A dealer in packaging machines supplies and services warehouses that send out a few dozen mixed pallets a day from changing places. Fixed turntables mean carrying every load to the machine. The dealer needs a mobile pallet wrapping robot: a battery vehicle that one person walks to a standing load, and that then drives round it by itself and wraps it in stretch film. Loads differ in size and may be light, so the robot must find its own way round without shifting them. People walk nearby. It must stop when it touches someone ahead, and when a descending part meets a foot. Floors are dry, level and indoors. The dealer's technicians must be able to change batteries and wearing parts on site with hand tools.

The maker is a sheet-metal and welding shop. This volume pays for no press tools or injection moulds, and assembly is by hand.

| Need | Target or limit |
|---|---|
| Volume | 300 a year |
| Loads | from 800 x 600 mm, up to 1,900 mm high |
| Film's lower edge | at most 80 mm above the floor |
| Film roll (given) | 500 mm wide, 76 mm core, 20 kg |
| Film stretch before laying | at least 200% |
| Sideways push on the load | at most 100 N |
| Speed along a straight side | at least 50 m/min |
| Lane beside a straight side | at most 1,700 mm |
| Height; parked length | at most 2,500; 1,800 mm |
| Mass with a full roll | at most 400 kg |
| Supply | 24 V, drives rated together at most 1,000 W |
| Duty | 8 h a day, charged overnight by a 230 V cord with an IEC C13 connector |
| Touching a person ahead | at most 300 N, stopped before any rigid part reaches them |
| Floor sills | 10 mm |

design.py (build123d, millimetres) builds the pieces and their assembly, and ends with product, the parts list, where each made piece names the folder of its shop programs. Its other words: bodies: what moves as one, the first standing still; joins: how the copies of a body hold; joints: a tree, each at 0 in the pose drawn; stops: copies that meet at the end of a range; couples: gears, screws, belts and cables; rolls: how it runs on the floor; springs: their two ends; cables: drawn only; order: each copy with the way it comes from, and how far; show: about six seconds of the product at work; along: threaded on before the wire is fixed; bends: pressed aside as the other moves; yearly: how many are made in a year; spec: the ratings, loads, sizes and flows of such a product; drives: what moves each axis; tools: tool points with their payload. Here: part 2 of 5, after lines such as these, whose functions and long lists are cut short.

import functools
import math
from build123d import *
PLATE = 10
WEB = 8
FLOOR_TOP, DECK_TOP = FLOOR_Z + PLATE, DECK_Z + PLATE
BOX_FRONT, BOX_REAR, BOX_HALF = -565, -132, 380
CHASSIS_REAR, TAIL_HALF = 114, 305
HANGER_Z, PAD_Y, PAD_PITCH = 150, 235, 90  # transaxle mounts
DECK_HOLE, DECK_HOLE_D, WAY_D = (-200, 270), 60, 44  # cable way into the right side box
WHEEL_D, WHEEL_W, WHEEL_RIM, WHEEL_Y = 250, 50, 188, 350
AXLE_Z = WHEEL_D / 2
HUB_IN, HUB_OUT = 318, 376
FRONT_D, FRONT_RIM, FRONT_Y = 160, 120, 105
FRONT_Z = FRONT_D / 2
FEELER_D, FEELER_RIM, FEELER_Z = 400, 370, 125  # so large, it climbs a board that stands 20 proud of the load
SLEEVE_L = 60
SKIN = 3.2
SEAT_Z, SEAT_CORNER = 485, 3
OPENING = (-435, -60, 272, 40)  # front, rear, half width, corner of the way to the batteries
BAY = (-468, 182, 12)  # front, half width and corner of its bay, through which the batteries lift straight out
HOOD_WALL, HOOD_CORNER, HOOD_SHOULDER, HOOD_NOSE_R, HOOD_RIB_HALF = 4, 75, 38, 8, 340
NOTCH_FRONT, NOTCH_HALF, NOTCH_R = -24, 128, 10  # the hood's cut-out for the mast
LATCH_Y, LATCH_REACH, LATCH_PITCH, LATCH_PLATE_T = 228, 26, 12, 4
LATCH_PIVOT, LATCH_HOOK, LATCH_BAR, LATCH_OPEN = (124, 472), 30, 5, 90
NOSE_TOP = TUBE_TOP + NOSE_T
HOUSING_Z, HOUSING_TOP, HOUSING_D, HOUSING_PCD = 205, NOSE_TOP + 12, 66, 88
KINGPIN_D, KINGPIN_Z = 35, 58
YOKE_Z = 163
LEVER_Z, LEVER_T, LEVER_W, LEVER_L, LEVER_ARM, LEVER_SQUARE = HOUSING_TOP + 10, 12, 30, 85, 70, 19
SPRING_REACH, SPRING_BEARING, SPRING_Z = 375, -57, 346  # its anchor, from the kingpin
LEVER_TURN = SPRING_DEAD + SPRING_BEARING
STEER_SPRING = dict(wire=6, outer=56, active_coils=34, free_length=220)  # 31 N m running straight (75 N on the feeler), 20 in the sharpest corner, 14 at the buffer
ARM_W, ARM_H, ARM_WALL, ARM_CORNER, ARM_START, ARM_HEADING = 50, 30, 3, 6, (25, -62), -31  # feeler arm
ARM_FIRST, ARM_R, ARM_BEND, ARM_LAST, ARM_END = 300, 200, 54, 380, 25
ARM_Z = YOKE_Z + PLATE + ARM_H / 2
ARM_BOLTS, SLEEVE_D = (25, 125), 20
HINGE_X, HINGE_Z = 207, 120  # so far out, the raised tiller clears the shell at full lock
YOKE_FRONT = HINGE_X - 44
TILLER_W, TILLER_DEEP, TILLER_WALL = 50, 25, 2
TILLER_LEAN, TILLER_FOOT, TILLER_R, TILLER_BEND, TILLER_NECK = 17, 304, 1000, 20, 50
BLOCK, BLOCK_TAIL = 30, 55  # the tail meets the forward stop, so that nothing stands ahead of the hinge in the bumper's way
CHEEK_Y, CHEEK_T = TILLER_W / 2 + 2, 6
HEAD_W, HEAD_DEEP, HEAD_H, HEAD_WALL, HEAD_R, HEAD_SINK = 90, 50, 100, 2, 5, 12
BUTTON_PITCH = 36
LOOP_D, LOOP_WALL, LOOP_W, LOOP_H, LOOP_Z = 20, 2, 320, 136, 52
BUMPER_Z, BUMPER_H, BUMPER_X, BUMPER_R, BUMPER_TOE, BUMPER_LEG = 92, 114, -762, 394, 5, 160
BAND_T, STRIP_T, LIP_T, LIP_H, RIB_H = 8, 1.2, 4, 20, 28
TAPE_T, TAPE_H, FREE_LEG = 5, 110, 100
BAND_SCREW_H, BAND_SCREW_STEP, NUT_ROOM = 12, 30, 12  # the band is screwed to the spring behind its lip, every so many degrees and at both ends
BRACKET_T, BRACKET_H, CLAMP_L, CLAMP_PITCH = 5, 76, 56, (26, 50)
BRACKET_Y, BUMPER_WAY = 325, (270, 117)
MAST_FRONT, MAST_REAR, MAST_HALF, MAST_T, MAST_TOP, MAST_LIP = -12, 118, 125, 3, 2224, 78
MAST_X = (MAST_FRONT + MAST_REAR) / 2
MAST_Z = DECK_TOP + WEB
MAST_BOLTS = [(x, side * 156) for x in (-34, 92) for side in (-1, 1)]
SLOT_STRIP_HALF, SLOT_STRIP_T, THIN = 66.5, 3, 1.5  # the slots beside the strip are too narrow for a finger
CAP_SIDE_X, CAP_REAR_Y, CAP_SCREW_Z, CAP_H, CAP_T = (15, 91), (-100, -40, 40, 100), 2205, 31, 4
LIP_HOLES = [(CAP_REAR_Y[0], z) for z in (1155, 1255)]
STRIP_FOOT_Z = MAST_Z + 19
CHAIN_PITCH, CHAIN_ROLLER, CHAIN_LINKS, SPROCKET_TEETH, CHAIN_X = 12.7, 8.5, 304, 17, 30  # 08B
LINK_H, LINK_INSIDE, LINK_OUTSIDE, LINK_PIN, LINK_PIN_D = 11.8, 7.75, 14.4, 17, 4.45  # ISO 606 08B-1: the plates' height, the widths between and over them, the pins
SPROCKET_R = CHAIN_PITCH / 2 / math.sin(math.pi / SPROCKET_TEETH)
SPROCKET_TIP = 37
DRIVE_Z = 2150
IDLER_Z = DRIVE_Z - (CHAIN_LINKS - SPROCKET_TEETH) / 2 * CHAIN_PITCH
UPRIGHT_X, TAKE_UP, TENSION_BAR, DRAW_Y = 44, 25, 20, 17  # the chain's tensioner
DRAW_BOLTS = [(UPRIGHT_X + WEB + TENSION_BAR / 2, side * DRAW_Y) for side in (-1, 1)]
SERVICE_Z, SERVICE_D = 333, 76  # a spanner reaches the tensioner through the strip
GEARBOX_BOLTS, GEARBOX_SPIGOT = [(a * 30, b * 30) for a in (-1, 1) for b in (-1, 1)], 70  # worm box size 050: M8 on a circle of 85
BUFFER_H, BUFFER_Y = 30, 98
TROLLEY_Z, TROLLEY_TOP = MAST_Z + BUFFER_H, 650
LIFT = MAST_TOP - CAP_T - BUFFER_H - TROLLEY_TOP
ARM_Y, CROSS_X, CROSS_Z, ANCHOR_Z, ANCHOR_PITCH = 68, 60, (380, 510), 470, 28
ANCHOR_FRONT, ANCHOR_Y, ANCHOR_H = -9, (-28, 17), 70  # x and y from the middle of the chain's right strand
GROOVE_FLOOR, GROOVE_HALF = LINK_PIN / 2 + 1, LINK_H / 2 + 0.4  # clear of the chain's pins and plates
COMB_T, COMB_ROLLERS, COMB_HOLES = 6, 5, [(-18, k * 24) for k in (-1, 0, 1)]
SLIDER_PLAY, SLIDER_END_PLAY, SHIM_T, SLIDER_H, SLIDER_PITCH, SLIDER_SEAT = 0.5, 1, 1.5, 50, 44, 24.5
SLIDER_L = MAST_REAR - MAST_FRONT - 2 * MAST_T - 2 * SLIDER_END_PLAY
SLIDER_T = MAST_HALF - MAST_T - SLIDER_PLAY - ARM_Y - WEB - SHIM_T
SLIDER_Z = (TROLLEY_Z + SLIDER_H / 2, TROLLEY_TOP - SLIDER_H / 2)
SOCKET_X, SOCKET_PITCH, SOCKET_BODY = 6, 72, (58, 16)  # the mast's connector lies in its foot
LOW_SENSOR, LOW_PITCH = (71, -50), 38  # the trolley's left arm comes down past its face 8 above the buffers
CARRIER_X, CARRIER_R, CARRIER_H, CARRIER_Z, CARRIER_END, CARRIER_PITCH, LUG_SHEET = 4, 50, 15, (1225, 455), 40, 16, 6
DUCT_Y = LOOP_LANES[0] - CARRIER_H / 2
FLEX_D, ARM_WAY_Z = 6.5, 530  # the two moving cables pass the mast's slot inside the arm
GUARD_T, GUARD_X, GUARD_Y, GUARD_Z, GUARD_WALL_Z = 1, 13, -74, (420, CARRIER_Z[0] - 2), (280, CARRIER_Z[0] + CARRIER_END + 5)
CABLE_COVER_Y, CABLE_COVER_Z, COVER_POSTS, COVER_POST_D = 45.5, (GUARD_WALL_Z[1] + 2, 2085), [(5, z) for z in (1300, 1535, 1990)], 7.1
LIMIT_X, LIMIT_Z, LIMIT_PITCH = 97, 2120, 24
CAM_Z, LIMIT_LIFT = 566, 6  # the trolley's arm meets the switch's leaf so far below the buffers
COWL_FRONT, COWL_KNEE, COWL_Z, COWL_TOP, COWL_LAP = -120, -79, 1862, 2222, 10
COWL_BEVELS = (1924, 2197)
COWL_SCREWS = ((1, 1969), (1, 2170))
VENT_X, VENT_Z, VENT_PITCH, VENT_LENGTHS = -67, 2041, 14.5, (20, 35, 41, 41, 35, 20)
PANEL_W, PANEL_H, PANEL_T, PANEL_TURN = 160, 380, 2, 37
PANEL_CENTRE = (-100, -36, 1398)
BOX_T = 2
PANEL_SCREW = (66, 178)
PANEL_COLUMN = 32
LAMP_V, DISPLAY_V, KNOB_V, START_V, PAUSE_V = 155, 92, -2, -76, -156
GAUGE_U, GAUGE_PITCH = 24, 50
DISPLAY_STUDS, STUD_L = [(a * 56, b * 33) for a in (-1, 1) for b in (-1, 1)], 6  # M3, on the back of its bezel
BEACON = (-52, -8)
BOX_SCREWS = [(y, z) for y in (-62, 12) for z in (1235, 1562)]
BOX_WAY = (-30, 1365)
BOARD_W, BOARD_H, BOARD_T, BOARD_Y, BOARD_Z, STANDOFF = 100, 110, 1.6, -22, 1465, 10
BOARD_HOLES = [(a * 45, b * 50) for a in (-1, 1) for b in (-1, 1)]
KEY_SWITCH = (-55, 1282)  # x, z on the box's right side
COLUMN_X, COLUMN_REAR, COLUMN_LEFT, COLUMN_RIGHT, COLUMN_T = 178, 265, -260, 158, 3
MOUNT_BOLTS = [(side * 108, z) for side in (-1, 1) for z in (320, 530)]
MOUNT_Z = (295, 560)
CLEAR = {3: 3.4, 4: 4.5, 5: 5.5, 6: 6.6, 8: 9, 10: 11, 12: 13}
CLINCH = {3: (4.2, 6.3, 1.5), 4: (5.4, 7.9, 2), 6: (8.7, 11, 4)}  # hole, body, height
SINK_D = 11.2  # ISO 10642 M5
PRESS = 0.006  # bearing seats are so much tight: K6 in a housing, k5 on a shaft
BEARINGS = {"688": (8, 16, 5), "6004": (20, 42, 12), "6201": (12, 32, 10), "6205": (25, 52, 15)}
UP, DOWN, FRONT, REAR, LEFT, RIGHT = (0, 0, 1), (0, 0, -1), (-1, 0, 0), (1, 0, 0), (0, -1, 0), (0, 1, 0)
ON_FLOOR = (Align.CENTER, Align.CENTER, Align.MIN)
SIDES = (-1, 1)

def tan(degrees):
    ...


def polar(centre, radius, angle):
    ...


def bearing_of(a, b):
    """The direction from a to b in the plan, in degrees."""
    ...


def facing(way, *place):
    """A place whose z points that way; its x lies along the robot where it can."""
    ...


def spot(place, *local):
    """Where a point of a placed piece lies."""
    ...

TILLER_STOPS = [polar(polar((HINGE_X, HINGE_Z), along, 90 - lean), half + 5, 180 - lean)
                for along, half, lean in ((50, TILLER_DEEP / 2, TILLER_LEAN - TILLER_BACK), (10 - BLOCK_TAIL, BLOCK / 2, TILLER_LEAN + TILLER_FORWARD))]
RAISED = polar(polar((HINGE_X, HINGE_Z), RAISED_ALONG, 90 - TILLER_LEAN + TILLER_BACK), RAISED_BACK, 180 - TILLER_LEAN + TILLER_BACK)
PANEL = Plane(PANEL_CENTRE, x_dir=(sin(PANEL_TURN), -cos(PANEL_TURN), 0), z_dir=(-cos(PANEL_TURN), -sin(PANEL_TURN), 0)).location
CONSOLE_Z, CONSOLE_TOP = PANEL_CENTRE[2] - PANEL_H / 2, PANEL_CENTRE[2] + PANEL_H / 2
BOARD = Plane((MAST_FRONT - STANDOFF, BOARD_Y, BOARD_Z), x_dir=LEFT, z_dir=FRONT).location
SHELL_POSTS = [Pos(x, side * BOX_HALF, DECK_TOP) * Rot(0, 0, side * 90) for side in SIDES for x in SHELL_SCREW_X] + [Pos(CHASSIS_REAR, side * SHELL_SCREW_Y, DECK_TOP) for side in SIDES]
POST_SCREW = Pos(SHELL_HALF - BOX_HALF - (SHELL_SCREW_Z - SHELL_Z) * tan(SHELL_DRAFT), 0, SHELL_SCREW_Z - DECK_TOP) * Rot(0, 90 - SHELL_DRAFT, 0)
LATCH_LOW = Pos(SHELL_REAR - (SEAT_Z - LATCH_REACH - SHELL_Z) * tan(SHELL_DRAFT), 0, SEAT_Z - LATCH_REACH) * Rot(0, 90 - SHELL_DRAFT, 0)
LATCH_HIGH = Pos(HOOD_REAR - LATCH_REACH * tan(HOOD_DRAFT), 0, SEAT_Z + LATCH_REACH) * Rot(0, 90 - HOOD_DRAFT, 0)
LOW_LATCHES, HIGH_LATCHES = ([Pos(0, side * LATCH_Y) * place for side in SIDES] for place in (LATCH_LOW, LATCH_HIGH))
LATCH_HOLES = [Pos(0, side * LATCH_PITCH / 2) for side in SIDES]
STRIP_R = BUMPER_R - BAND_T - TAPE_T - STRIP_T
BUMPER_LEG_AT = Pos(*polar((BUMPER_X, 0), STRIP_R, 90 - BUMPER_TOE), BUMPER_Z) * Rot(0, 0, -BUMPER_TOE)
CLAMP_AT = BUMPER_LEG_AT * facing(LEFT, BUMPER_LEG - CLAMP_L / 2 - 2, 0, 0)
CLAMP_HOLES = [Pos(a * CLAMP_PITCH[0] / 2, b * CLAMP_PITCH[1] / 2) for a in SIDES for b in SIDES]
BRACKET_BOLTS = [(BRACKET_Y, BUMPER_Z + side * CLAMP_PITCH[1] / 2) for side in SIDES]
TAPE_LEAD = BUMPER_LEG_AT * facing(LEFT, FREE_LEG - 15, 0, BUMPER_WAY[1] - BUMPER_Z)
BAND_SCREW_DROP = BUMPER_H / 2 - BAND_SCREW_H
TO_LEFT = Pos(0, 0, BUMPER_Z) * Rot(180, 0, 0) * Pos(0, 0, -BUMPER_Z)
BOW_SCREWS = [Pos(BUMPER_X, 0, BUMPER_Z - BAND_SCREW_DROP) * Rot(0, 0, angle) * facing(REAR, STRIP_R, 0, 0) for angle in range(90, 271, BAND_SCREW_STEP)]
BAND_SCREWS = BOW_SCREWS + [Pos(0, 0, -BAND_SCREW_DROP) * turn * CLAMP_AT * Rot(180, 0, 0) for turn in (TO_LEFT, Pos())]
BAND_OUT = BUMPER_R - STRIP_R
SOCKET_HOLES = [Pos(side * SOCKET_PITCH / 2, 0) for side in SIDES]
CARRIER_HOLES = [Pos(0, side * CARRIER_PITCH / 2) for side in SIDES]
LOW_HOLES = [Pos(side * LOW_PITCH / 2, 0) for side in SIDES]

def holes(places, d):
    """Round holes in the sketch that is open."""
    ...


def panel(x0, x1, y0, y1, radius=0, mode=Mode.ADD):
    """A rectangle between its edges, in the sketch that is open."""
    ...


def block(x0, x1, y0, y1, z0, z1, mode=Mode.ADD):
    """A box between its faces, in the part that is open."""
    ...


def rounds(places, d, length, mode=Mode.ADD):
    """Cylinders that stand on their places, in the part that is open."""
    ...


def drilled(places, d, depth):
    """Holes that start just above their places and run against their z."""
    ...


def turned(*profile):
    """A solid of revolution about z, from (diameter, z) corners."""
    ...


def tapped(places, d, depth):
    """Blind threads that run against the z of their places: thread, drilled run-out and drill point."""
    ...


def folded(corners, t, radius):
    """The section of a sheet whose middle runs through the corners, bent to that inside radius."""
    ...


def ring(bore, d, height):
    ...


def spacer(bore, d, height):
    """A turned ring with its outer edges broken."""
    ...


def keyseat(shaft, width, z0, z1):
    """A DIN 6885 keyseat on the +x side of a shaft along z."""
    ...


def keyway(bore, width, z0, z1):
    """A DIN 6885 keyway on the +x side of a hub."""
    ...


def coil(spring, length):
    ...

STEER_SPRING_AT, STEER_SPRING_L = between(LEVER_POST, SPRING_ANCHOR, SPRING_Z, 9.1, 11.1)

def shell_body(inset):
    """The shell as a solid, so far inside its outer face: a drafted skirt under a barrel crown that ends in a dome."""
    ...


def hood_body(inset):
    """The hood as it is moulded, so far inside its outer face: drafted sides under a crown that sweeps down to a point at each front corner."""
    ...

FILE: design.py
def make_shell():
    front, rear, half, corner = OPENING
    with BuildPart() as piece:
        add(shell_body(0))
        add(shell_body(SKIN), mode=Mode.SUBTRACT)
        with BuildSketch(Plane.XY.offset(SEAT_Z - 10)):
            panel(front, rear, -half, half, corner)
            panel(BAY[0], front + corner, -BAY[1], BAY[1], BAY[2])
        extrude(amount=20, mode=Mode.SUBTRACT)
        drilled([post * POST_SCREW for post in SHELL_POSTS], CLEAR[5], SKIN + 1)
        drilled([latch * hole for latch in LOW_LATCHES for hole in LATCH_HOLES], CLEAR[4], SKIN + 1)
    return piece.part


def make_hood():
    with BuildPart() as piece:
        add(hood_body(0))
        add(hood_body(HOOD_WALL), mode=Mode.SUBTRACT)
        split(bisect_by=Plane.XY.offset(SEAT_Z), keep=Keep.TOP)
        with BuildSketch(Plane.XY.offset(SEAT_Z - 10)):
            panel(NOTCH_FRONT, 200, -NOTCH_HALF, NOTCH_HALF, NOTCH_R)
        extrude(amount=300, mode=Mode.SUBTRACT)
        drilled([latch * hole for latch in HIGH_LATCHES for hole in LATCH_HOLES], CLEAR[4], HOOD_WALL + 1)
    return piece.part


def make_latch_plate():
    """Lies inside shell and hood, to take a latch's screws"""
    with BuildPart() as piece:
        with BuildSketch():
            RectangleRounded(20, 32, 3)
            holes(LATCH_HOLES, 4)
        extrude(amount=LATCH_PLATE_T)
    return piece.part


def latch_point(place, along, out):
    """x and z of a point on a latch's seat."""
    return spot(place, along, 0, out)[::2]


def hood_latch():
    """The base of a toggle latch, on the shell; x and z as on the robot."""
    (x, z), half = LATCH_PIVOT, LATCH_BAR / 2
    with BuildPart() as piece:
        with BuildSketch(Plane.XZ):
            Polygon(latch_point(LATCH_LOW, 9, 0), latch_point(LATCH_LOW, 9, 4), latch_point(LATCH_LOW, -6, 4), (x + 8, z - 7), (x + 8, z - half), (x + 4, z - half), (x + 4, z + 4), latch_point(LATCH_LOW, -17, 0), align=None)
            holes([LATCH_PIVOT], 3.1)
        extrude(amount=12, both=True)
        block(x - 4, x + 10, -8.1, 8.1, z - half, z + 10, Mode.SUBTRACT)
        drilled([LATCH_LOW * hole * Pos(0, 0, 4) for hole in LATCH_HOLES], CLEAR[4], 5)
    return piece.part


def latch_lever():
    """Hooks over the keeper's nose; the spring that takes it past centre is inside the latch"""
    (x, z), half = LATCH_PIVOT, LATCH_BAR / 2
    with BuildPart() as piece:
        with BuildSketch(Plane.XZ):
            with Locations(LATCH_PIVOT):
                Circle(LATCH_HOOK + 4)
            holes([LATCH_PIVOT], 2 * LATCH_HOOK)
            Polygon(LATCH_PIVOT, (x, z + 50), polar(LATCH_PIVOT, 50, 106), align=None, mode=Mode.INTERSECT)
            Polygon((x - half, z), (x + half, z), (x + half, z + LATCH_HOOK + 3), (x + 8, z + 42), (x + 5, z + 44), (x - half, z + LATCH_HOOK + 3), align=None)
            with Locations(LATCH_PIVOT):
                Circle(half)
        extrude(amount=8, both=True)
        rounds([facing(RIGHT, x, -12, z)], 3, 24)
    return piece.part


def latch_keeper():
    x, z = LATCH_PIVOT
    with BuildPart() as piece:
        with BuildSketch(Plane.XZ):
            panel(latch_point(LATCH_HIGH, 17, 2)[0], x - LATCH_BAR / 2, z + LATCH_HOOK - 7, z + LATCH_HOOK + 2)
            with Locations(LATCH_PIVOT):
                Circle(LATCH_HOOK, mode=Mode.INTERSECT)
            Polygon(*[latch_point(LATCH_HIGH, along, out) for along, out in ((17, 0), (17, 4), (-5, 4), (-5, 0))], align=None)
        extrude(amount=12, both=True)
        drilled([LATCH_HIGH * hole * Pos(0, 0, 4) for hole in LATCH_HOLES], CLEAR[4], 5)
    return piece.part


# ---- Traction
def transaxle_case():
    """Axis along y, at the wheels' height"""
    motor = (-70, 45)
    with BuildPart() as piece:
        rounds([facing(RIGHT, 0, -305, 0)], 45, 610)
        with BuildSketch(Plane.XZ.offset(20)):  # gear case with the differential
            Circle(62)
            with Locations(motor):
                Circle(51)
        extrude(amount=80)
        rounds([facing(RIGHT, motor[0], -20, motor[1])], 96, 145)  # motor
        rounds([facing(RIGHT, motor[0], 125, motor[1])], 80, 38)  # spring-applied brake
        block(motor[0] - 6, motor[0] + 6, 150, 156, motor[1], motor[1] + 150)  # brake release lever, in reach under the hood
        block(motor[0] - 28, motor[0] + 2, 70, 110, motor[1] - 56, motor[1])  # terminal box
        for side in SIDES:
            block(-60, 60, side * PAD_Y - 25, side * PAD_Y + 25, HANGER_Z - AXLE_Z - 12, HANGER_Z - AXLE_Z)
        drilled([Pos(a * PAD_PITCH / 2, b * PAD_Y, HANGER_Z - AXLE_Z) for a in SIDES for b in SIDES], CLEAR[10], 12)
        drilled([facing((0, side, 0), 0, side * 305, 0) for side in SIDES], 25.1, 100)
    return piece.part


def half_shaft():
    with BuildPart() as piece:
        add(turned((0, 205), (25, 205), (25, HUB_IN), (20, HUB_IN), (20, HUB_OUT - 1.5), (18, HUB_OUT - 0.5), (0, HUB_OUT - 0.5)))
        keyseat(20, 6, HUB_IN + 8, HUB_IN + 48)
        tapped([Pos(0, 0, HUB_OUT - 0.5)], 8, 20)
    return piece.part


def tyre(d, rim):
    with BuildPart() as piece:
        Cylinder(d / 2, WHEEL_W)
        fillet(piece.edges().filter_by(GeomType.CIRCLE), 6)
        Hole(rim / 2)
    return piece.part


def wheel_centre(rim, hub, hub_z, bore):
    """A cast centre whose web is folded into five pockets on each side."""
    half, well = WHEEL_W / 2, rim - 12
    with BuildPart() as piece:
        add(turned((bore, hub_z[0]), (hub, hub_z[0]), (hub + 6, 10 - half), (well, 6 - half), (well + 2, -half), (rim, -half),
                   (rim, half), (well + 2, half), (well, half - 6), (hub + 6, half - 10), (hub, hub_z[1]), (bore, hub_z[1])))
        for side, turn in ((1, -8), (-1, 28)):
            with BuildSketch(Plane.XY.offset(side * half)) as pockets:
                Circle(well / 2 - 1)
                Circle(hub / 2 + 4, mode=Mode.SUBTRACT)
                with BuildSketch(mode=Mode.INTERSECT):
                    with PolarLocations(5, 5, turn):
                        Polygon((0, 0), polar((0, 0), rim, -17), polar((0, 0), rim, 17), align=None)
            extrude(pockets.sketch, WHEEL_W - 15, dir=(0, 0, -side), mode=Mode.SUBTRACT)
    return piece.part


def drive_wheel_centre():
    with BuildPart() as piece:
        add(wheel_centre(WHEEL_RIM, 56, (HUB_IN - WHEEL_Y, HUB_OUT - WHEEL_Y), 20))
        keyway(20, 6, -40, 40)
    return piece.part


def front_wheel_centre():
    with BuildPart() as piece:
        add(wheel_centre(FRONT_RIM, 56, (1 - SLEEVE_L / 2, SLEEVE_L / 2 - 1), 30.1))
    return piece.part


def feeler_centre():
    """A moulded disc with eight ribs"""
    half, hub, well = WHEEL_W / 2, SLEEVE_L / 2 - 1, FEELER_RIM - 9
    upper = [(30.1, hub), (56, hub), (58, 2.5), (well - 1, 2.5), (well, half), (FEELER_RIM, half)]
    with BuildPart() as piece:
        add(turned(*upper, *[(d, -z) for d, z in upper[::-1]]))
        with PolarLocations((56 + well) / 4, 8):
            Box((well - 56) / 2 + 4, 3, WHEEL_W - 14)
    return piece.part


def wheel_sleeve(bore):
    """The fixed inner rings and distance tube of a wheel's two ball bearings"""
    end = SLEEVE_L / 2
    return turned((bore, -end), (36, -end), (36, 0.9 - end), (30, 0.9 - end), (30, end - 0.9), (36, end - 0.9), (36, end), (bore, end))


def make_hub_washer():
    return ring(CLEAR[8], 54, 4)


def make_axle_washer():
    return ring(CLEAR[10], 32, 4)


def make_gear_washer():
    return ring(CLEAR[6], 24, 3)


# ---- Steering, feeler and tiller
def steering_housing_blank():
    top, flange, seat = HOUSING_TOP - HOUSING_Z, NOSE_TOP - HOUSING_Z, 52 - PRESS
    return turned((53, 0), (HOUSING_D - 2, 0), (HOUSING_D, 1), (HOUSING_D, flange), (110, flange), (110, top - 1), (108, top), (53, top),
                  (seat, top - 0.5), (seat, top - 15), (46, top - 15), (46, 15), (seat, 15), (seat, 0.5))


def make_steering_housing():
    """Holds two 6205 bearings"""
    with BuildPart() as piece:
        add(steering_housing_blank())
        drilled([Pos(*polar((0, 0), HOUSING_PCD / 2, 45 + 90 * k), HOUSING_TOP - HOUSING_Z) for k in range(4)], CLEAR[8], HOUSING_TOP - NOSE_TOP)
    return piece.part


KINGPIN_TOP = LEVER_Z + LEVER_T - 0.5


def kingpin_blank():
    with BuildPart() as piece:
        add(turned((0, KINGPIN_Z), (KINGPIN_D - 2, KINGPIN_Z), (KINGPIN_D, KINGPIN_Z + 1), (KINGPIN_D, HOUSING_Z - 2), (31, HOUSING_Z), (25, HOUSING_Z),
                   (25, HOUSING_TOP - 1), (24, HOUSING_TOP - 0.5), (24, KINGPIN_TOP - 0.5), (23, KINGPIN_TOP), (0, KINGPIN_TOP)))
        tapped([Pos(0, 0, KINGPIN_TOP)], 10, 20)
    return piece.part


def make_kingpin():
    with BuildPart() as piece:
        add(kingpin_blank())
        with BuildSketch(Plane.XY.offset(LEVER_Z - 1)):  # the square that turns the lever
            Circle(KINGPIN_D / 2)
            Rectangle(LEVER_SQUARE, LEVER_SQUARE, mode=Mode.SUBTRACT)
        extrude(amount=LEVER_T + 1, mode=Mode.SUBTRACT)
        rounds([facing(RIGHT, 0, -30, FRONT_Z)], 24, 60, Mode.SUBTRACT)
    return piece.part


END_PLAY = 0.1
AXLE_END = FRONT_Y + SLEEVE_L / 2 + END_PLAY


def make_front_axle():
    seat = FRONT_Y - SLEEVE_L / 2
    half = [(24, seat), (19.96, seat), (19.96, AXLE_END - 1), (18, AXLE_END), (0, AXLE_END)]
    with BuildPart() as piece:
        add(turned(*[(d, -z) for d, z in half[::-1]], *half))
        tapped([facing((0, 0, side), 0, 0, side * AXLE_END) for side in SIDES], 10, 20)
    return piece.part


ARM_BOLT_AT = [polar(ARM_START, along, ARM_HEADING) for along in ARM_BOLTS]


def make_yoke():
    """The plate on the kingpin that carries the tiller's cheeks and the feeler arm"""
    tip, half = polar(ARM_START, ARM_BOLTS[1] + 22, ARM_HEADING), ARM_W / 2 + 3
    with BuildPart() as piece:
        with BuildSketch() as plan:
            Polygon((-34, 45), (-34, -45), polar(ARM_START, half, ARM_HEADING - 90), polar(tip, half, ARM_HEADING - 90), polar(tip, half, ARM_HEADING + 90), (YOKE_FRONT, -45), (YOKE_FRONT, 45), align=None)
            fillet(plan.vertices(), 10)
            holes([(0, 0)], KINGPIN_D + 0.4)
            holes(ARM_BOLT_AT, 10)
        extrude(amount=PLATE)
    return piece.part


def make_cheek():
    """Drawn in the steering's x and z"""
    with BuildPart() as piece:
        with BuildSketch() as plan:
            x = HINGE_X
            Polygon((30, YOKE_Z), (30, 135), (x - 25, 96), (x + 16, 96), (x + 16, 214), (x - 22, 214), (x - 34, 188), (x - 34, YOKE_Z), align=None)
            fillet([v for v in plan.vertices() if abs(v.Y - YOKE_Z) > 1], 10)
            holes([(HINGE_X, HINGE_Z)], 12.3)
            holes(TILLER_STOPS, 10.2)
            holes([RAISED], 12)
        extrude(amount=CHEEK_T)
    return piece.part


def make_tiller_stop():
    with BuildPart() as piece:
        Cylinder(5, 2 * (CHEEK_Y + CHEEK_T) + 8)
    return piece.part


def make_lever_spacer():
    return spacer(24.2, 32, LEVER_Z - HOUSING_TOP)


def make_bearing_spacer():
    return spacer(25.2, 32, HOUSING_TOP - HOUSING_Z - 2 * BEARINGS["6205"][2])


def make_steering_lever():
    with BuildPart() as piece:
        with BuildSketch():
            Circle(21)
            with Locations((-LEVER_L / 2, 0)):
                SlotCenterToCenter(LEVER_L, LEVER_W)
            RectangleRounded(LEVER_SQUARE + 0.2, LEVER_SQUARE + 0.2, 2, rotation=-LEVER_TURN, mode=Mode.SUBTRACT)
        extrude(amount=LEVER_T)
    return piece.part


def spring_post(d, hook_z, groove, neck):
    """A post with a groove for a spring's hook."""
    top = hook_z + groove / 2 + 5
    return turned((0, 0), (d - 1, 0), (d, 0.5), (d, hook_z - groove / 2), (neck, hook_z - groove / 2), (neck, hook_z + groove / 2), (d, hook_z + groove / 2), (d, top - 0.5), (d - 1, top), (0, top))


def make_lever_post():
    return spring_post(18, SPRING_Z - LEVER_Z - LEVER_T, STEER_SPRING["wire"] + 1, 12)


def make_anchor_post():
    return spring_post(22, SPRING_Z - DECK_TOP, STEER_SPRING["wire"] + 1, 16)


def make_steering_spring():
    return coil(STEER_SPRING, STEER_SPRING_L)


def box_section(w, h, wall, radius):
    with BuildSketch() as section:
        RectangleRounded(w, h, radius)
        RectangleRounded(w - 2 * wall, h - 2 * wall, radius - wall, mode=Mode.SUBTRACT)
    return section.sketch


def make_feeler_arm():
    """Rectangular tube, lying flat, that bows round the side box."""
    with BuildPart() as piece:
        with BuildLine() as path:
            Line((0, 0), (ARM_FIRST, 0))
            bow = CenterArc((ARM_FIRST, -ARM_R), ARM_R, 90, -ARM_BEND)
            last = PolarLine(bow @ 1, ARM_LAST, -ARM_BEND)
        sweep(Plane.YZ * box_section(ARM_W, ARM_H, ARM_WALL, ARM_CORNER), path.line)
        drilled([Pos(along, 0, ARM_H / 2) for along in ARM_BOLTS], SLEEVE_D, ARM_H)
        drilled([Pos(last @ (1 - ARM_END / ARM_LAST)) * Pos(0, 0, ARM_H / 2)], 18, ARM_H)
    return piece.part


def make_feeler_spacer():
    """Sets the feeler's height, and goes on through the arm"""
    under = ARM_Z - ARM_H / 2 - FEELER_Z - SLEEVE_L / 2
    return turned((12.2, 0), (29, 0), (30, 0.5), (30, under), (17.9, under), (17.9, under + ARM_H - 0.5), (16.9, under + ARM_H), (12.2, under + ARM_H))


def make_arm_sleeve():
    return ring(CLEAR[10], SLEEVE_D, ARM_H)  # keeps the bolt from crushing the arm

def make_tiller_block():
    with BuildPart() as piece:
        block(-BLOCK / 2, BLOCK / 2, -TILLER_W / 2, TILLER_W / 2, -BLOCK_TAIL, BLOCK / 2)
        drilled([facing(RIGHT, 0, TILLER_W / 2, 0)], 12.2, TILLER_W)
    return piece.part


def make_friction_washer():
    return ring(12.3, BLOCK, CHEEK_Y - TILLER_W / 2)


TILLER_WAY, TILLER_WAY_D = 14, 12  # cable hole, from the tube's lower end


def make_tiller():
    with BuildPart() as piece:
        with BuildLine(Plane.XZ) as path:
            Line((0, BLOCK / 2), (0, BLOCK / 2 + TILLER_FOOT))
            bow = CenterArc((-TILLER_R, BLOCK / 2 + TILLER_FOOT), TILLER_R, 0, TILLER_BEND)
            PolarLine(bow @ 1, TILLER_NECK, 90 + TILLER_BEND)
        sweep(Pos(0, 0, BLOCK / 2) * box_section(TILLER_DEEP, TILLER_W, TILLER_WALL, 4), path.line)
        drilled([facing(FRONT, -TILLER_DEEP / 2, 0, BLOCK / 2 + TILLER_WAY)], TILLER_WAY_D, TILLER_WALL + 1)
    return piece.part


HEAD_SCREW_Z = HEAD_H - 13


def make_tiller_head():
    with BuildPart() as piece:
        extrude(Pos(0, 0, HEAD_WALL) * box_section(HEAD_DEEP, HEAD_W, HEAD_WALL, HEAD_R), HEAD_H - HEAD_WALL)
        drilled([facing(RIGHT, 0, HEAD_W / 2, HEAD_SCREW_Z)], CLEAR[4], HEAD_W)
    return piece.part


def make_head_floor():
    with BuildPart() as piece:
        with BuildSketch():
            RectangleRounded(HEAD_DEEP, HEAD_W, HEAD_R)
            RectangleRounded(TILLER_DEEP + 0.4, TILLER_W + 0.4, 4, mode=Mode.SUBTRACT)
        extrude(amount=HEAD_WALL)
    return piece.part


def make_head_cap():
    t = HEAD_WALL
    y = HEAD_W / 2 - HEAD_WALL - t / 2
    with BuildPart() as piece:
        extrude(Plane.YZ * folded([(-y, -22), (-y, -t / 2), (y, -t / 2), (y, -22)], t, t), HEAD_DEEP / 2 - HEAD_R, both=True)
        with BuildSketch():
            panel(HEAD_WALL + 0.2 - HEAD_DEEP / 2, HEAD_DEEP / 2 - HEAD_WALL - 0.2, 6 - y, y - 6)
        extrude(amount=-t)
        drilled([Pos(0, side * BUTTON_PITCH / 2) for side in SIDES], 22.3, t)
        drilled([facing(RIGHT, 0, HEAD_W / 2, HEAD_SCREW_Z - HEAD_H)], CLINCH[4][0], HEAD_W)
    return piece.part


def make_grip():
    """An oval of tube that starts and ends on the head's sides."""
    r, straight = LOOP_H / 2, (LOOP_W - LOOP_H) / 2
    with BuildPart() as piece:
        with BuildLine(Plane.YZ) as path:
            Line((HEAD_W / 2, 0), (straight, 0))
            CenterArc((straight, -r), r, 90, -180)
            Line((straight, -LOOP_H), (-straight, -LOOP_H))
            CenterArc((-straight, -r), r, 270, -180)
            Line((-straight, 0), (-HEAD_W / 2, 0))
        with BuildSketch(Plane.XZ.offset(-HEAD_W / 2)):
            Circle(LOOP_D / 2)
            Circle(LOOP_D / 2 - LOOP_WALL, mode=Mode.SUBTRACT)
        sweep(path=path.line)
    return piece.part


# ---- Bumper
def hoop(outside, t, height, leg=BUMPER_LEG):
    """A band round the bumper's bow, from its lower edge; the origin is the bow's centre."""
    r = outside - t / 2
    with BuildPart() as piece:
        with BuildSketch():
            with BuildLine():
                bow = CenterArc((0, 0), r, 90 - BUMPER_TOE, 180 + 2 * BUMPER_TOE)
                PolarLine(bow @ 0, leg, -BUMPER_TOE)
                PolarLine(bow @ 1, leg, BUMPER_TOE)
            trace(line_width=t)
        extrude(amount=height, dir=UP)
    return piece.part


HOOP = Pos(BUMPER_X, 0, BUMPER_Z - BUMPER_H / 2)


def on_hoop(places, out):
    """The band's screws as a piece of the hoop sees them, so far outside the strip's inner face."""
    return [HOOP.inverse() * place * Pos(0, 0, out) for place in places]


def make_bumper_band():
    with BuildPart() as piece:
        add(hoop(BUMPER_R, BAND_T, BUMPER_H))
        with Locations(*on_hoop(BAND_SCREWS, BAND_OUT)):
            CounterSinkHole(CLEAR[5] / 2, SINK_D / 2, BAND_T + 1, 90)
    return piece.part


def make_bumper_lip():
    """Cold-vulcanised to the band, over the heads of its screws."""
    return hoop(BUMPER_R + LIP_T, LIP_T, LIP_H)


def make_bumper_rib():
    with BuildPart() as piece:
        add(hoop(STRIP_R, LIP_T, RIB_H, FREE_LEG))
        drilled(on_hoop(BOW_SCREWS, 0), NUT_ROOM, LIP_T + 1)
    return piece.part


def make_bumper_strip():
    """The spring that carries the band, and backs the switching strip."""
    with BuildPart() as piece:
        add(hoop(STRIP_R + STRIP_T, STRIP_T, BUMPER_H))
        drilled([HOOP.inverse() * turn * CLAMP_AT * hole for turn in (Pos(), TO_LEFT) for hole in CLAMP_HOLES], CLEAR[5], STRIP_T + 1)
        drilled(on_hoop(BAND_SCREWS, STRIP_T), CLEAR[5], STRIP_T + 1)
        drilled([HOOP.inverse() * TAPE_LEAD], 10, STRIP_T + 1)
    return piece.part


def bumper_switch():
    """The band's screws pass it in sealed eyelets"""
    with BuildPart() as piece:
        add(Pos(0, 0, (BUMPER_H - TAPE_H) / 2) * hoop(BUMPER_R - BAND_T, TAPE_T, TAPE_H, FREE_LEG))
        drilled(on_hoop(BOW_SCREWS, STRIP_T + TAPE_T), CLEAR[5], TAPE_T + 1)
    return piece.part


def make_bumper_clamp():
    """Lies between band and strip, and takes the bracket's screws from inside. It fits either side, so the band's screw has two holes"""
    with BuildPart() as piece:
        with BuildSketch():
            RectangleRounded(CLAMP_L, TAPE_H, 3)
            holes(CLAMP_HOLES, 5)
            holes([(0, side * BAND_SCREW_DROP) for side in SIDES], CLEAR[5])
        extrude(amount=TAPE_T)
    return piece.part


def make_bumper_bracket():
    """The right one, in the robot's x and y"""
    x = BOX_FRONT - BRACKET_T / 2
    tip = spot(BUMPER_LEG_AT, BUMPER_LEG - CLAMP_L - 2, -BRACKET_T / 2, 0)
    with BuildPart() as piece:
        extrude(folded([(x, BRACKET_Y - 20), (x, tip[1] - (x - tip[0]) * tan(BUMPER_TOE)), tip[:2]], BRACKET_T, BRACKET_T), BRACKET_H / 2, both=True)
        drilled([facing(FRONT, BOX_FRONT - BRACKET_T, y, z - BUMPER_Z) for y, z in BRACKET_BOLTS], CLEAR[8], BRACKET_T)
        drilled([Pos(0, 0, -BUMPER_Z) * CLAMP_AT * hole * Pos(0, 0, BRACKET_T) for hole in CLAMP_HOLES], CLEAR[5], BRACKET_T + 1)
    return piece.part


# ---- Mast
MAST_IN = MAST_HALF - MAST_T
CAP_SIDE_SCREWS = [facing((0, side, 0), x, side * MAST_HALF, CAP_SCREW_Z) for side in SIDES for x in CAP_SIDE_X]
STRIP_X = MAST_REAR - MAST_T + SLOT_STRIP_T
CAP_REAR_SCREWS = [facing(REAR, MAST_REAR, y, CAP_SCREW_Z) for y in CAP_REAR_Y if abs(y) > MAST_LIP]
STRIP_SCREWS = [facing(REAR, STRIP_X, y, z) for z in (CAP_SCREW_Z, STRIP_FOOT_Z) for y in CAP_REAR_Y if abs(y) < MAST_LIP]
COWL_SCREW_AT = [facing((0, side, 0), x, side * (MAST_HALF + THIN), z) for side in SIDES for x, z in COWL_SCREWS]
LIMIT_SCREWS = [facing(LEFT, LIMIT_X, -MAST_HALF, LIMIT_Z + side * LIMIT_PITCH / 2) for side in SIDES]
MOTOR_WAY = (30, 1900)


def make_mast():
    """One folded sheet, open to the rear; z as on the robot."""
    front, rear, y = MAST_FRONT + MAST_T / 2, MAST_REAR - MAST_T / 2, MAST_HALF - MAST_T / 2
    on_front = lambda places: [facing(FRONT, MAST_FRONT, y, z) for y, z in places]
    with BuildPart() as piece:
        extrude(Pos(0, 0, MAST_Z) * folded([(rear, -MAST_LIP), (rear, -y), (front, -y), (front, y), (rear, y), (rear, MAST_LIP)], MAST_T, MAST_T), MAST_TOP - MAST_Z, dir=UP)
        drilled(on_front([(0, DRIVE_Z)]), GEARBOX_SPIGOT + 0.3, MAST_T)
        drilled(on_front([(y, DRIVE_Z + z) for y, z in GEARBOX_BOLTS]), CLEAR[8], MAST_T)
        drilled(on_front([BOX_WAY]), WAY_D, MAST_T)
        drilled(on_front([MOTOR_WAY]), 24, MAST_T)
        drilled(on_front(BOX_SCREWS), 4, MAST_T)
        drilled(on_front(COVER_POSTS), COVER_POST_D, MAST_T)
        drilled(CAP_SIDE_SCREWS, CLEAR[8], MAST_T)
        drilled(CAP_REAR_SCREWS, CLEAR[6], MAST_T)
        drilled([facing(REAR, MAST_REAR, y, z) for y, z in LIP_HOLES], CLEAR[6], MAST_T)
        drilled(COWL_SCREW_AT + LIMIT_SCREWS, 4, MAST_T + THIN)
    return piece.part


def make_mast_foot():
    with BuildPart() as piece:
        with BuildSketch():
            panel(-55, CHASSIS_REAR + WEB + 2, -180, 180, 10)
            holes(MAST_BOLTS, CLEAR[10])
            holes([(MAST_X, side * BUFFER_Y) for side in SIDES], 6)
            holes(DRAW_BOLTS, 6)
            holes([(Pos(*LOW_SENSOR) * hole).position for hole in LOW_HOLES] + [(SOCKET_X, side * SOCKET_PITCH / 2) for side in SIDES], 4)
            with Locations((SOCKET_X, 0)):
                RectangleRounded(SOCKET_BODY[1] + 1, SOCKET_BODY[0] + 1, 2, mode=Mode.SUBTRACT)
        extrude(amount=WEB)
    return piece.part


def make_idler_upright():
    """The idler is drawn down its slot to tension the chain."""
    with BuildPart() as piece:
        with BuildSketch() as plan:
            panel(-30, 30, MAST_Z, IDLER_Z + 18)
            fillet(plan.vertices().group_by(Axis.Y)[-1], 12)
            with Locations((0, IDLER_Z + 2 - TAKE_UP / 2)):
                SlotCenterToCenter(TAKE_UP + 4, CLEAR[8], rotation=90, mode=Mode.SUBTRACT)
        extrude(amount=WEB)
    return piece.part


def make_tension_block():
    """The idler's bolt goes through it, and two draw bolts pull it toward the mast's foot"""
    with BuildPart() as piece:
        Box(TENSION_BAR, 2 * DRAW_Y + 16, TENSION_BAR)
        drilled([facing(REAR, TENSION_BAR / 2, 0, 0)], CLEAR[8], TENSION_BAR)
        drilled([Pos(0, side * DRAW_Y, TENSION_BAR / 2) for side in SIDES], CLEAR[6], TENSION_BAR)
    return piece.part


def make_strip_tab():
    """Holds the strip's foot, and shuts the slots beside it to fingers"""
    with BuildPart() as piece:
        with BuildSketch():
            panel(-MAST_LIP + 4, MAST_LIP - 4, MAST_Z, STRIP_FOOT_Z + 20)
            holes([(y, STRIP_FOOT_Z) for y in CAP_REAR_Y[1:3]], 6)
        extrude(amount=WEB)
    return piece.part


def make_cable_guard():
    """The duct for the fixed cables, whose side guides the energy chain."""
    h, wall = GUARD_T / 2, MAST_FRONT + MAST_T
    side, top, outer, (low, high) = DUCT_Y - h, GUARD_X + h, GUARD_Y - h, GUARD_WALL_Z
    with BuildPart() as piece:
        extrude(Pos(0, 0, low) * folded([(wall + h, side + 12), (wall + h, side), (top, side), (top, outer), (wall, outer)], GUARD_T, GUARD_T), high - low, dir=UP)
        for end, inner in zip(GUARD_WALL_Z, GUARD_Z):  # the cables come in from the side below; above, the energy chain's lug is the wall
            block(MAST_FRONT, top + 1, DUCT_Y - LUG_SHEET - 0.5, 0, end, inner, Mode.SUBTRACT)
    return piece.part


def make_cable_cover():
    """Shuts the cables of the mast's upper half off from the chains and the trolley."""
    h, (low, high) = GUARD_T / 2, CABLE_COVER_Z
    edge, top, left, right = MAST_FRONT + MAST_T + 0.5, GUARD_X + h, GUARD_Y - h, CABLE_COVER_Y + h
    with BuildPart() as piece:
        extrude(Pos(0, 0, low) * folded([(edge, left), (top, left), (top, right), (edge, right)], GUARD_T, GUARD_T), high - low, dir=UP)
        drilled([facing(REAR, GUARD_X + GUARD_T, y, z) for y, z in COVER_POSTS], CLEAR[4], GUARD_T)
    return piece.part


def carrier_lug(x0, x1, t):
    """Takes an end of the energy chain."""
    with BuildPart() as piece:
        with BuildSketch():
            panel(x0 - CARRIER_X, x1 - CARRIER_X, -CARRIER_END / 2, CARRIER_END / 2)
            holes(CARRIER_HOLES, 3)
        extrude(amount=-t)
    return piece.part


def make_mast_lug():
    return carrier_lug(MAST_FRONT + MAST_T, 15, LUG_SHEET)


def carrier_end():
    """The energy chain's end bracket, a channel held by two screws."""
    with BuildPart() as piece:
        Box(22, CARRIER_END, CARRIER_H, align=ON_FLOOR)
        block(-8, 8, -CARRIER_END, CARRIER_END, 2.5, CARRIER_H, Mode.SUBTRACT)
        drilled([hole * Pos(0, 0, 2.5) for hole in CARRIER_HOLES], CLEAR[3], 2.5)
    return piece.part


def panel_socket():
    """Its flange stands on z = 0, and its nose reaches through the wall."""
    with BuildPart() as piece:
        with BuildSketch():
            RectangleRounded(SOCKET_PITCH + 11, 22, 3)
            holes(SOCKET_HOLES, CLEAR[4])
        extrude(amount=3)
        with BuildSketch(Plane.XY.offset(-WEB)):
            RectangleRounded(*SOCKET_BODY, 2)
        extrude(amount=WEB + 17)
        with BuildSketch(Plane.XY.offset(-WEB)):
            SlotOverall(52, 12)
        extrude(amount=-7)
    return piece.part


def cable_plug():
    """Drawn as it sits on its socket."""
    with BuildPart() as piece:
        with BuildSketch(Plane.XY.offset(-WEB)):
            RectangleRounded(64, 22, 4)
        extrude(amount=-40)
        with BuildSketch(Plane.XY.offset(-WEB)):
            SlotOverall(52, 12)
        extrude(amount=-8, mode=Mode.SUBTRACT)
    return piece.part


def make_mast_cap():
    """Sits inside the mast's top; z = 0 on its upper face."""
    t = CAP_T
    front, rear, y = MAST_FRONT + MAST_T + 0.5, MAST_REAR - MAST_T, MAST_IN - t / 2
    with BuildPart() as piece:
        extrude(Plane.YZ.offset(front + 4) * folded([(-y, -CAP_H), (-y, -t / 2), (y, -t / 2), (y, -CAP_H)], t, t), rear - front - 4 - 2.5 * t, dir=REAR)
        extrude(Plane.XZ * folded([(front, -t / 2), (rear - t / 2, -t / 2), (rear - t / 2, -CAP_H)], t, t), MAST_IN - 2.5 * t, both=True)
        down = Pos(0, 0, -MAST_TOP)
        drilled([down * place for place in CAP_SIDE_SCREWS], CLEAR[8], 2 * t + 1)
        drilled([down * place for place in CAP_REAR_SCREWS + STRIP_SCREWS[:2]], CLINCH[6][0], 2 * t + 1)
        drilled([Pos(MAST_X, side * BUFFER_Y) for side in SIDES], 6, t)
    return piece.part


def make_slot_strip():
    """The polished strip between the two slots, flush with the mast's lips; drawn in y and z."""
    with BuildPart() as piece:
        with BuildSketch():
            panel(-SLOT_STRIP_HALF, SLOT_STRIP_HALF, MAST_Z + WEB, MAST_TOP - 1, 2)
            holes([spot(place, 0, 0, 0)[1:] for place in STRIP_SCREWS], CLEAR[6])
            holes([(0, SERVICE_Z)], SERVICE_D)
        extrude(amount=SLOT_STRIP_T)
    return piece.part


def service_plug():
    d, t = SERVICE_D, SLOT_STRIP_T
    return turned((0, 0), (d - 6, 0), (d - 6, -t - 2), (d + 1, -t - 2), (d + 2, -t), (d, -t), (d, 0), (d + 6, 0), (d + 4, 2), (0, 2))


def make_cowl_band():
    """Top, front and bottom of the lift motor's cover."""
    h = THIN / 2
    line = [(MAST_FRONT - 0.5, COWL_TOP - h), (COWL_KNEE, COWL_TOP - h), (COWL_FRONT + h, COWL_BEVELS[1] - h), (COWL_FRONT + h, COWL_BEVELS[0] + h), (COWL_KNEE, COWL_Z + h), (MAST_FRONT - 0.5, COWL_Z + h)]
    with BuildPart() as piece:
        extrude(Plane.XZ * folded(line, THIN, THIN), MAST_HALF, both=True)
    return piece.part


def make_cowl_side():
    """Drawn in the robot's x and z."""
    with BuildPart() as piece:
        with BuildSketch() as plan:
            Polygon((COWL_LAP, COWL_Z), (COWL_LAP, COWL_TOP - 42), (MAST_FRONT, COWL_TOP - 20), (MAST_FRONT, COWL_TOP), (COWL_KNEE, COWL_TOP),
                    (COWL_FRONT, COWL_BEVELS[1]), (COWL_FRONT, COWL_BEVELS[0]), (COWL_KNEE, COWL_Z), align=None)
            fillet(plan.vertices().group_by(Axis.X)[-1], 8)
            holes(COWL_SCREWS, CLEAR[4])
            for k, length in enumerate(VENT_LENGTHS):
                with Locations(*[(VENT_X + (k - 2.5) * VENT_PITCH, VENT_Z + side * (length / 2 + 3)) for side in SIDES]):
                    SlotOverall(length, 5, rotation=90, mode=Mode.SUBTRACT)
        extrude(amount=THIN)
    return piece.part


def lift_gearmotor():
    """Worm box size 050 with its motor hanging below; z is the output axis, from the mast's front face, and y is up."""
    worm, axis = -50, -46
    with BuildPart() as piece:
        with BuildSketch(Plane.XY.offset(-88)):
            panel(-84, 60, -60, 60, 12)
        extrude(amount=82)
        chamfer(piece.faces().sort_by(Axis.Z)[0].edges(), 8)
        rounds([(0, 0, -6)], 100, 6)
        rounds([(0, 0, 0)], GEARBOX_SPIGOT, 2.5)
        block(worm - 45, worm + 45, -80, -60, axis - 45, axis + 45)
        rounds([facing(LEFT, worm, -80, axis)], 88, 145)
        rounds([facing(LEFT, worm, -225, axis)], 65, 32)  # spring-applied brake, 1 N m
        rounds([facing(LEFT, worm, -257, axis)], 40, 14)  # Hall encoder, which counts the carriage's height
        drilled([Pos(0, 0, 2.5)], 25.1, 62.5)
        tapped([Pos(x, y) for x, y in GEARBOX_BOLTS], 8, 14)
    return piece.part


SPROCKET_HUB = 19
SPROCKET_W = 7.2
SHAFT_END = CHAIN_X + SPROCKET_W / 2 - MAST_FRONT


def lift_shaft():
    seat = SHAFT_END - SPROCKET_W - SPROCKET_HUB
    with BuildPart() as piece:
        add(turned((0, -60), (25, -60), (25, seat), (20, seat), (20, SHAFT_END - 1), (19, SHAFT_END - 0.5), (0, SHAFT_END - 0.5)))
        keyseat(20, 6, seat + 2, seat + 24)
        tapped([Pos(0, 0, SHAFT_END - 0.5)], 6, 14)
    return piece.part


def sprocket(hub, z0, z1, bore):
    """08B teeth about z = 0, on a hub."""
    with BuildPart() as piece:
        with BuildSketch():
            Circle(SPROCKET_TIP)
            with PolarLocations(SPROCKET_R, SPROCKET_TEETH):
                Circle(CHAIN_ROLLER / 2 + 0.1, mode=Mode.SUBTRACT)
        extrude(amount=SPROCKET_W / 2, both=True)
        rounds([(0, 0, z0)], hub, z1 - z0)
        Hole(bore / 2)
    return piece.part


def drive_sprocket():
    with BuildPart() as piece:
        add(sprocket(45, -SPROCKET_W / 2 - SPROCKET_HUB, SPROCKET_W / 2, 20))
        keyway(20, 6, -30, 10)
    return piece.part


def lift_chain():
    """The plates drawn as one band and the pins' ends as another, with a groove for the teeth"""
    span = DRIVE_Z - IDLER_Z
    with BuildPart() as piece:
        for height, width in ((LINK_H, LINK_OUTSIDE), (LINK_PIN_D, LINK_PIN)):
            with BuildSketch():
                SlotCenterToCenter(span, 2 * SPROCKET_R + height, rotation=90)
                SlotCenterToCenter(span, 2 * SPROCKET_R - height, rotation=90, mode=Mode.SUBTRACT)
            extrude(amount=width / 2, both=True)
        with BuildSketch():
            SlotCenterToCenter(span, 2 * SPROCKET_TIP, rotation=90)
        extrude(amount=LINK_INSIDE / 2, both=True, mode=Mode.SUBTRACT)
    return piece.part


def make_idler_stud():
    length = UPRIGHT_X - CHAIN_X + 4.5
    with BuildPart() as piece:
        add(turned((0, -4), (17, -4), (18, -3.5), (18, 0), (12, 0), (12, length - 0.5), (11, length), (0, length)))
        rounds([(0, 0, -5)], 8, length + 6, Mode.SUBTRACT)
    return piece.part


def make_idler_spacer():
    return spacer(12.1, 18, UPRIGHT_X - CHAIN_X - 5)


def buffer():
    return turned((0, -4), (6, -4), (6, 0), (30, 0), (30, BUFFER_H - 4), (24, BUFFER_H), (0, BUFFER_H))


def grommet(d, wall):
    """For a hole in a wall that stands on z = 0."""
    return turned((d - 6, -3), (d + 3, -3), (d + 3, 0), (d, 0), (d, wall), (d + 2, wall), (d + 1, wall + 3), (d - 6, wall + 3))


def cable_clip():
    """Sticks on z = 0; the cable runs along y. Base and tie are drawn as one"""
    with BuildPart() as piece:
        with BuildSketch(Plane.XZ):
            panel(-8, 8, 0, 2)
            panel(-3, 3, 0, 6)
            with Locations((0, 10)):
                Circle(6.5)
            holes([(0, 10)], 10)
        extrude(amount=10, both=True)
    return piece.part


def barrel_sensor():
    """M12 x 1; its face at z = 0, its cable at z = -50."""
    return turned((0, -50), (8, -50), (8, -45), (12, -45), (12, 0), (0, 0))


def low_sensor():
    """Stands on its two ears; its face is the top of its side toward -y."""
    with BuildPart() as piece:
        with BuildSketch():
            RectangleRounded(LOW_PITCH + 10, 26, 3)
            holes(LOW_HOLES, CLEAR[4])
        extrude(amount=3)
        with BuildSketch():
            RectangleRounded(26, 26, 2)
        extrude(amount=50)
    return piece.part


def block_sensor():
    with BuildPart() as piece:
        with BuildSketch():
            RectangleRounded(36, 22, 2)
        extrude(amount=20)
        with Locations((-12, 0, 20), (12, 0, 20)):
            CounterBoreHole(CLEAR[4] / 2, 4, 6)
    return piece.part


def limit_switch():
    """z = 0 on the mast's side; x and y are the robot's x and z, from the middle of its screws."""
    with BuildPart() as piece:
        with BuildSketch() as plan:
            panel(-11, 36, -26, 26)
            chamfer(plan.vertices().group_by(Axis.X)[-1], 7)
        extrude(amount=20)
        with Locations(*[(0, side * LIMIT_PITCH / 2, 20) for side in SIDES]):
            CounterBoreHole(CLEAR[4] / 2, 4, 6.7)
    return piece.part


def limit_lever():
    """The switch's spring leaf, whose tip the trolley's left arm lifts at the top."""
    level = CAM_Z + LIFT - LIMIT_LIFT - LIMIT_Z
    with BuildPart() as piece:
        block(26, 34, level, level + 0.5, ARM_Y + 2 - MAST_HALF, 0)
    return piece.part


# ---- Trolley
ARM_WAIST = 50


def make_trolley_arm():
    """Drawn in the robot's x and z."""
    with BuildPart() as piece:
        with BuildSketch():
            panel(19, 87, TROLLEY_Z, TROLLEY_TOP, 6)
            panel(80, COLUMN_X - PLATE, MOUNT_Z[0] + 5, MOUNT_Z[1])
            panel(80, 148, MOUNT_Z[1] - 10, CAM_Z, 3)
            panel(0, ARM_WAIST, 345, 555, 15, Mode.SUBTRACT)
            panel(70, 158, ARM_WAY_Z - FLEX_D - 1.5, ARM_WAY_Z + FLEX_D + 1.5, 4, Mode.SUBTRACT)
            holes([(MAST_X + side * SLIDER_PITCH / 2, z) for side in SIDES for z in SLIDER_Z], 8)
        extrude(amount=WEB)
    return piece.part


def make_trolley_lug():
    return carrier_lug(-6, ARM_WAIST, WEB)


def make_trolley_web():
    with BuildPart() as piece:
        with BuildSketch():
            panel(-ARM_Y, ARM_Y, *CROSS_Z)
            holes([(SPROCKET_R, ANCHOR_Z + side * ANCHOR_PITCH / 2) for side in SIDES], CLEAR[8])
            holes([(SPROCKET_R + y, ANCHOR_Z + z) for y, z in COMB_HOLES], CLEAR[6])
        extrude(amount=WEB)
    return piece.part


def make_mount_plate():
    with BuildPart() as piece:
        with BuildSketch():
            panel(-128, 128, *MOUNT_Z, 8)
            for y0, y1, z0, z1 in ((-56, 56, 325, 530), (-150, -90, 350, 500), (90, 150, 350, 500)):
                panel(y0, y1, z0, z1, 15, Mode.SUBTRACT)
            holes(MOUNT_BOLTS, 10)
        extrude(amount=PLATE)
    return piece.part


def make_slider():
    """z = 0 on its shim; its bevels clear the mast's corners."""
    with BuildPart() as piece:
        Box(SLIDER_L, SLIDER_H, SLIDER_T, align=ON_FLOOR)
        chamfer(piece.faces().sort_by(Axis.Z)[-1].edges(), 3)
        with Locations(*[(side * SLIDER_PITCH / 2, 0, SLIDER_T) for side in SIDES]):
            CounterBoreHole(CLEAR[8] / 2, 9, SLIDER_T - SLIDER_SEAT)
    return piece.part


def make_slider_shim():
    """Picked from 0.5 to 2.5 thick, to leave the sliders their play in the mast as it came off the brake."""
    with BuildPart() as piece:
        with BuildSketch():
            RectangleRounded(SLIDER_PITCH + 22, SLIDER_H, 2)
            holes([(side * SLIDER_PITCH / 2, 0) for side in SIDES], CLEAR[8])
        extrude(amount=SHIM_T)
    return piece.part


def make_chain_anchor():
    """The chain's right strand lies in its groove, whose outer wall keeps the rollers in the comb."""
    back = CROSS_X - CHAIN_X
    with BuildPart() as piece:
        with BuildSketch():
            panel(ANCHOR_FRONT, back, *ANCHOR_Y)
            panel(ANCHOR_FRONT, GROOVE_FLOOR, -GROOVE_HALF, GROOVE_HALF, mode=Mode.SUBTRACT)
            panel(ANCHOR_FRONT, COMB_T / 2, ANCHOR_Y[0], 0, mode=Mode.SUBTRACT)  # the comb's seat
        extrude(amount=ANCHOR_H / 2, both=True)
        drilled([facing(REAR, back, 0, side * ANCHOR_PITCH / 2) for side in SIDES], 8, back - GROOVE_FLOOR)
        drilled([facing(REAR, back, y, z) for y, z in COMB_HOLES], CLEAR[6], back)
    return piece.part


def make_chain_comb():
    """Its teeth reach between the chain's plates and hang the carriage on five rollers; drawn in y and z from the strand's middle."""
    gap = CHAIN_ROLLER + 0.2
    half = (COMB_ROLLERS + 1) * CHAIN_PITCH / 2 - gap / 2
    with BuildPart() as piece:
        with BuildSketch():
            panel(ANCHOR_Y[0], SPROCKET_TIP - SPROCKET_R - 0.1, -half, half)
            with Locations((5, 0)):
                with GridLocations(0, CHAIN_PITCH, 1, COMB_ROLLERS):
                    SlotCenterToCenter(10, gap, mode=Mode.SUBTRACT)
            holes(COMB_HOLES, 6)
        extrude(amount=COMB_T)
    return piece.part


# ---- Control box
def console_corners(inset):
    """The box in plan, from the panel's right edge round to its left, so far inside the outer face."""
    right, left = (spot(PANEL, side * (PANEL_W / 2 - inset), 0, 0)[:2] for side in (1, -1))
    y = spot(PANEL, PANEL_W / 2, 0, 0)[1] + inset
    knee = polar(left, 40 - inset * tan(PANEL_TURN / 2), PANEL_TURN)
    return [(right[0] + 1.5 * inset, y) if inset else right, (MAST_FRONT - inset, y), (MAST_FRONT - inset, knee[1]), knee, left]


KEY_AT = facing(RIGHT, KEY_SWITCH[0], console_corners(0)[2][1], KEY_SWITCH[1])


def make_console():
    """Back and sides of the control box; z as on the robot."""
    on_back = lambda places: [facing(REAR, MAST_FRONT, y, z) for y, z in places]
    with BuildPart() as piece:
        extrude(Pos(0, 0, CONSOLE_Z + BOX_T) * folded(console_corners(BOX_T / 2), BOX_T, BOX_T), PANEL_H - 2 * BOX_T, dir=UP)
        drilled(on_back([BOX_WAY]), WAY_D, BOX_T)
        drilled(on_back(BOX_SCREWS), CLEAR[4], BOX_T)
        drilled([KEY_AT], 22.3, BOX_T)
        drilled(on_back([spot(BOARD, x, y, 0)[1:] for x, y in BOARD_HOLES]), 4.2, BOX_T)
    return piece.part


def console_end(side):
    """The top (1) or the bottom (-1) of the control box, with the flange that the panel is screwed to."""
    z, t = side * (PANEL_H - BOX_T) / 2, BOX_T
    with BuildPart() as piece:
        with BuildSketch(Plane.XY.offset(PANEL_CENTRE[2] + z)) as plan:
            Polygon(*console_corners(0)[::-1], align=None)
            fillet(plan.vertices().group_by(Axis.X)[-1], 2 * t)
        extrude(amount=t / 2, both=True, dir=UP)
        with Locations(PANEL * Pos(0, z, 0)):
            Box(PANEL_W - 8, 2 * t, 6 * t, mode=Mode.SUBTRACT)
        extrude(PANEL * (Plane.YZ * folded([(z, -20), (z, -t / 2), (z - side * 17, -t / 2)], t, t)), PANEL_W / 2 - 7, both=True)
        drilled([PANEL * Pos(u * PANEL_SCREW[0], side * PANEL_SCREW[1]) for u in SIDES], CLINCH[4][0], t)
        if side > 0:
            drilled([Pos(*BEACON, CONSOLE_TOP)], 22.3, t)
    return piece.part


def make_console_top():
    return console_end(1)


def make_console_bottom():
    return console_end(-1)


def ticks(inner, outer):
    """The eleven marks of a dial, as lines."""
    return [(polar((0, 0), inner, 225 - 27 * k), polar((0, 0), outer, 225 - 27 * k)) for k in range(11)]


def engrave(lines, z):
    with BuildSketch(Plane.XY.offset(z)) as marks:
        for a, b in lines:
            with Locations(Pos((a[0] + b[0]) / 2, (a[1] + b[1]) / 2) * Rot(0, 0, bearing_of(a, b))):
                Rectangle(math.dist(a, b), 0.2)
    extrude(marks.sketch, -0.3, mode=Mode.SUBTRACT)


KNOBS = [(side * PANEL_COLUMN, KNOB_V) for side in SIDES]
PANEL_TICKS = [tuple((u + x, v + y) for x, y in tick) for u, v in KNOBS for tick in ticks(15, 21)]
DIAL_TICKS = ticks(16, 23)

LAMP, START, STOP, PAUSE, RESET = (-PANEL_COLUMN - 4, LAMP_V), (-PANEL_COLUMN, START_V), (PANEL_COLUMN, START_V), (-PANEL_COLUMN, PAUSE_V), (PANEL_COLUMN, PAUSE_V)


def panel_blank():
    with BuildPart() as piece:
        with BuildSketch():
            RectangleRounded(PANEL_W, PANEL_H, 3)
            holes([LAMP, START, STOP, PAUSE, RESET], 22.3)  # IEC 60947-5-1 mounting holes
            holes(KNOBS, 10.3)
            holes([(a * PANEL_SCREW[0], b * PANEL_SCREW[1]) for a in SIDES for b in SIDES], CLEAR[4])
            holes([(GAUGE_U + side * GAUGE_PITCH / 2, LAMP_V) for side in SIDES], CLINCH[3][0])
            panel(GAUGE_U - 18.5, GAUGE_U + 18.5, LAMP_V - 12.5, LAMP_V + 12.5, 1, Mode.SUBTRACT)
            holes([(u, DISPLAY_V + v) for u, v in DISPLAY_STUDS], CLEAR[3])
            panel(-52.5, 52.5, DISPLAY_V - 28.5, DISPLAY_V + 28.5, 1, Mode.SUBTRACT)
        extrude(amount=PANEL_T)
    return piece.part


def make_panel():
    with BuildPart() as piece:
        add(panel_blank())
        engrave(PANEL_TICKS, PANEL_T)
    return piece.part


def make_controller_board():
    with BuildPart() as piece:
        with BuildSketch():
            Rectangle(BOARD_W, BOARD_H)
            holes(BOARD_HOLES, 3.2)
        extrude(amount=BOARD_T)
    return piece.part


def push_button():
    """22 mm panel devices stand on z = 0, with their threaded barrel below."""
    return turned((0, -38), (19, -38), (19, -16), (22, -16), (22, 0), (29, 0), (29, 8), (27, 10), (23, 10), (23, 8), (22, 8), (22, 11), (0, 12))


def key_switch():
    with BuildPart() as piece:
        add(turned((0, -38), (19, -38), (19, -16), (22, -16), (22, 0), (29, 0), (29, 8), (27, 10), (18, 10), (18, 14), (0, 14)))
        rounds([facing(REAR, -1.5, 0, 24)], 22, 3)  # the key's bow
    return piece.part


def pilot_lamp():
    return turned((0, -38), (19, -38), (19, -16), (22, -16), (22, 0), (29, 0), (29, 10), (25, 16), (0, 18))


def stop_button():
    return turned((0, -42), (19, -42), (19, -16), (22, -16), (22, 0), (29, 0), (29, 10), (20, 12), (20, 18), (40, 20), (40, 28), (32, 33), (0, 34))
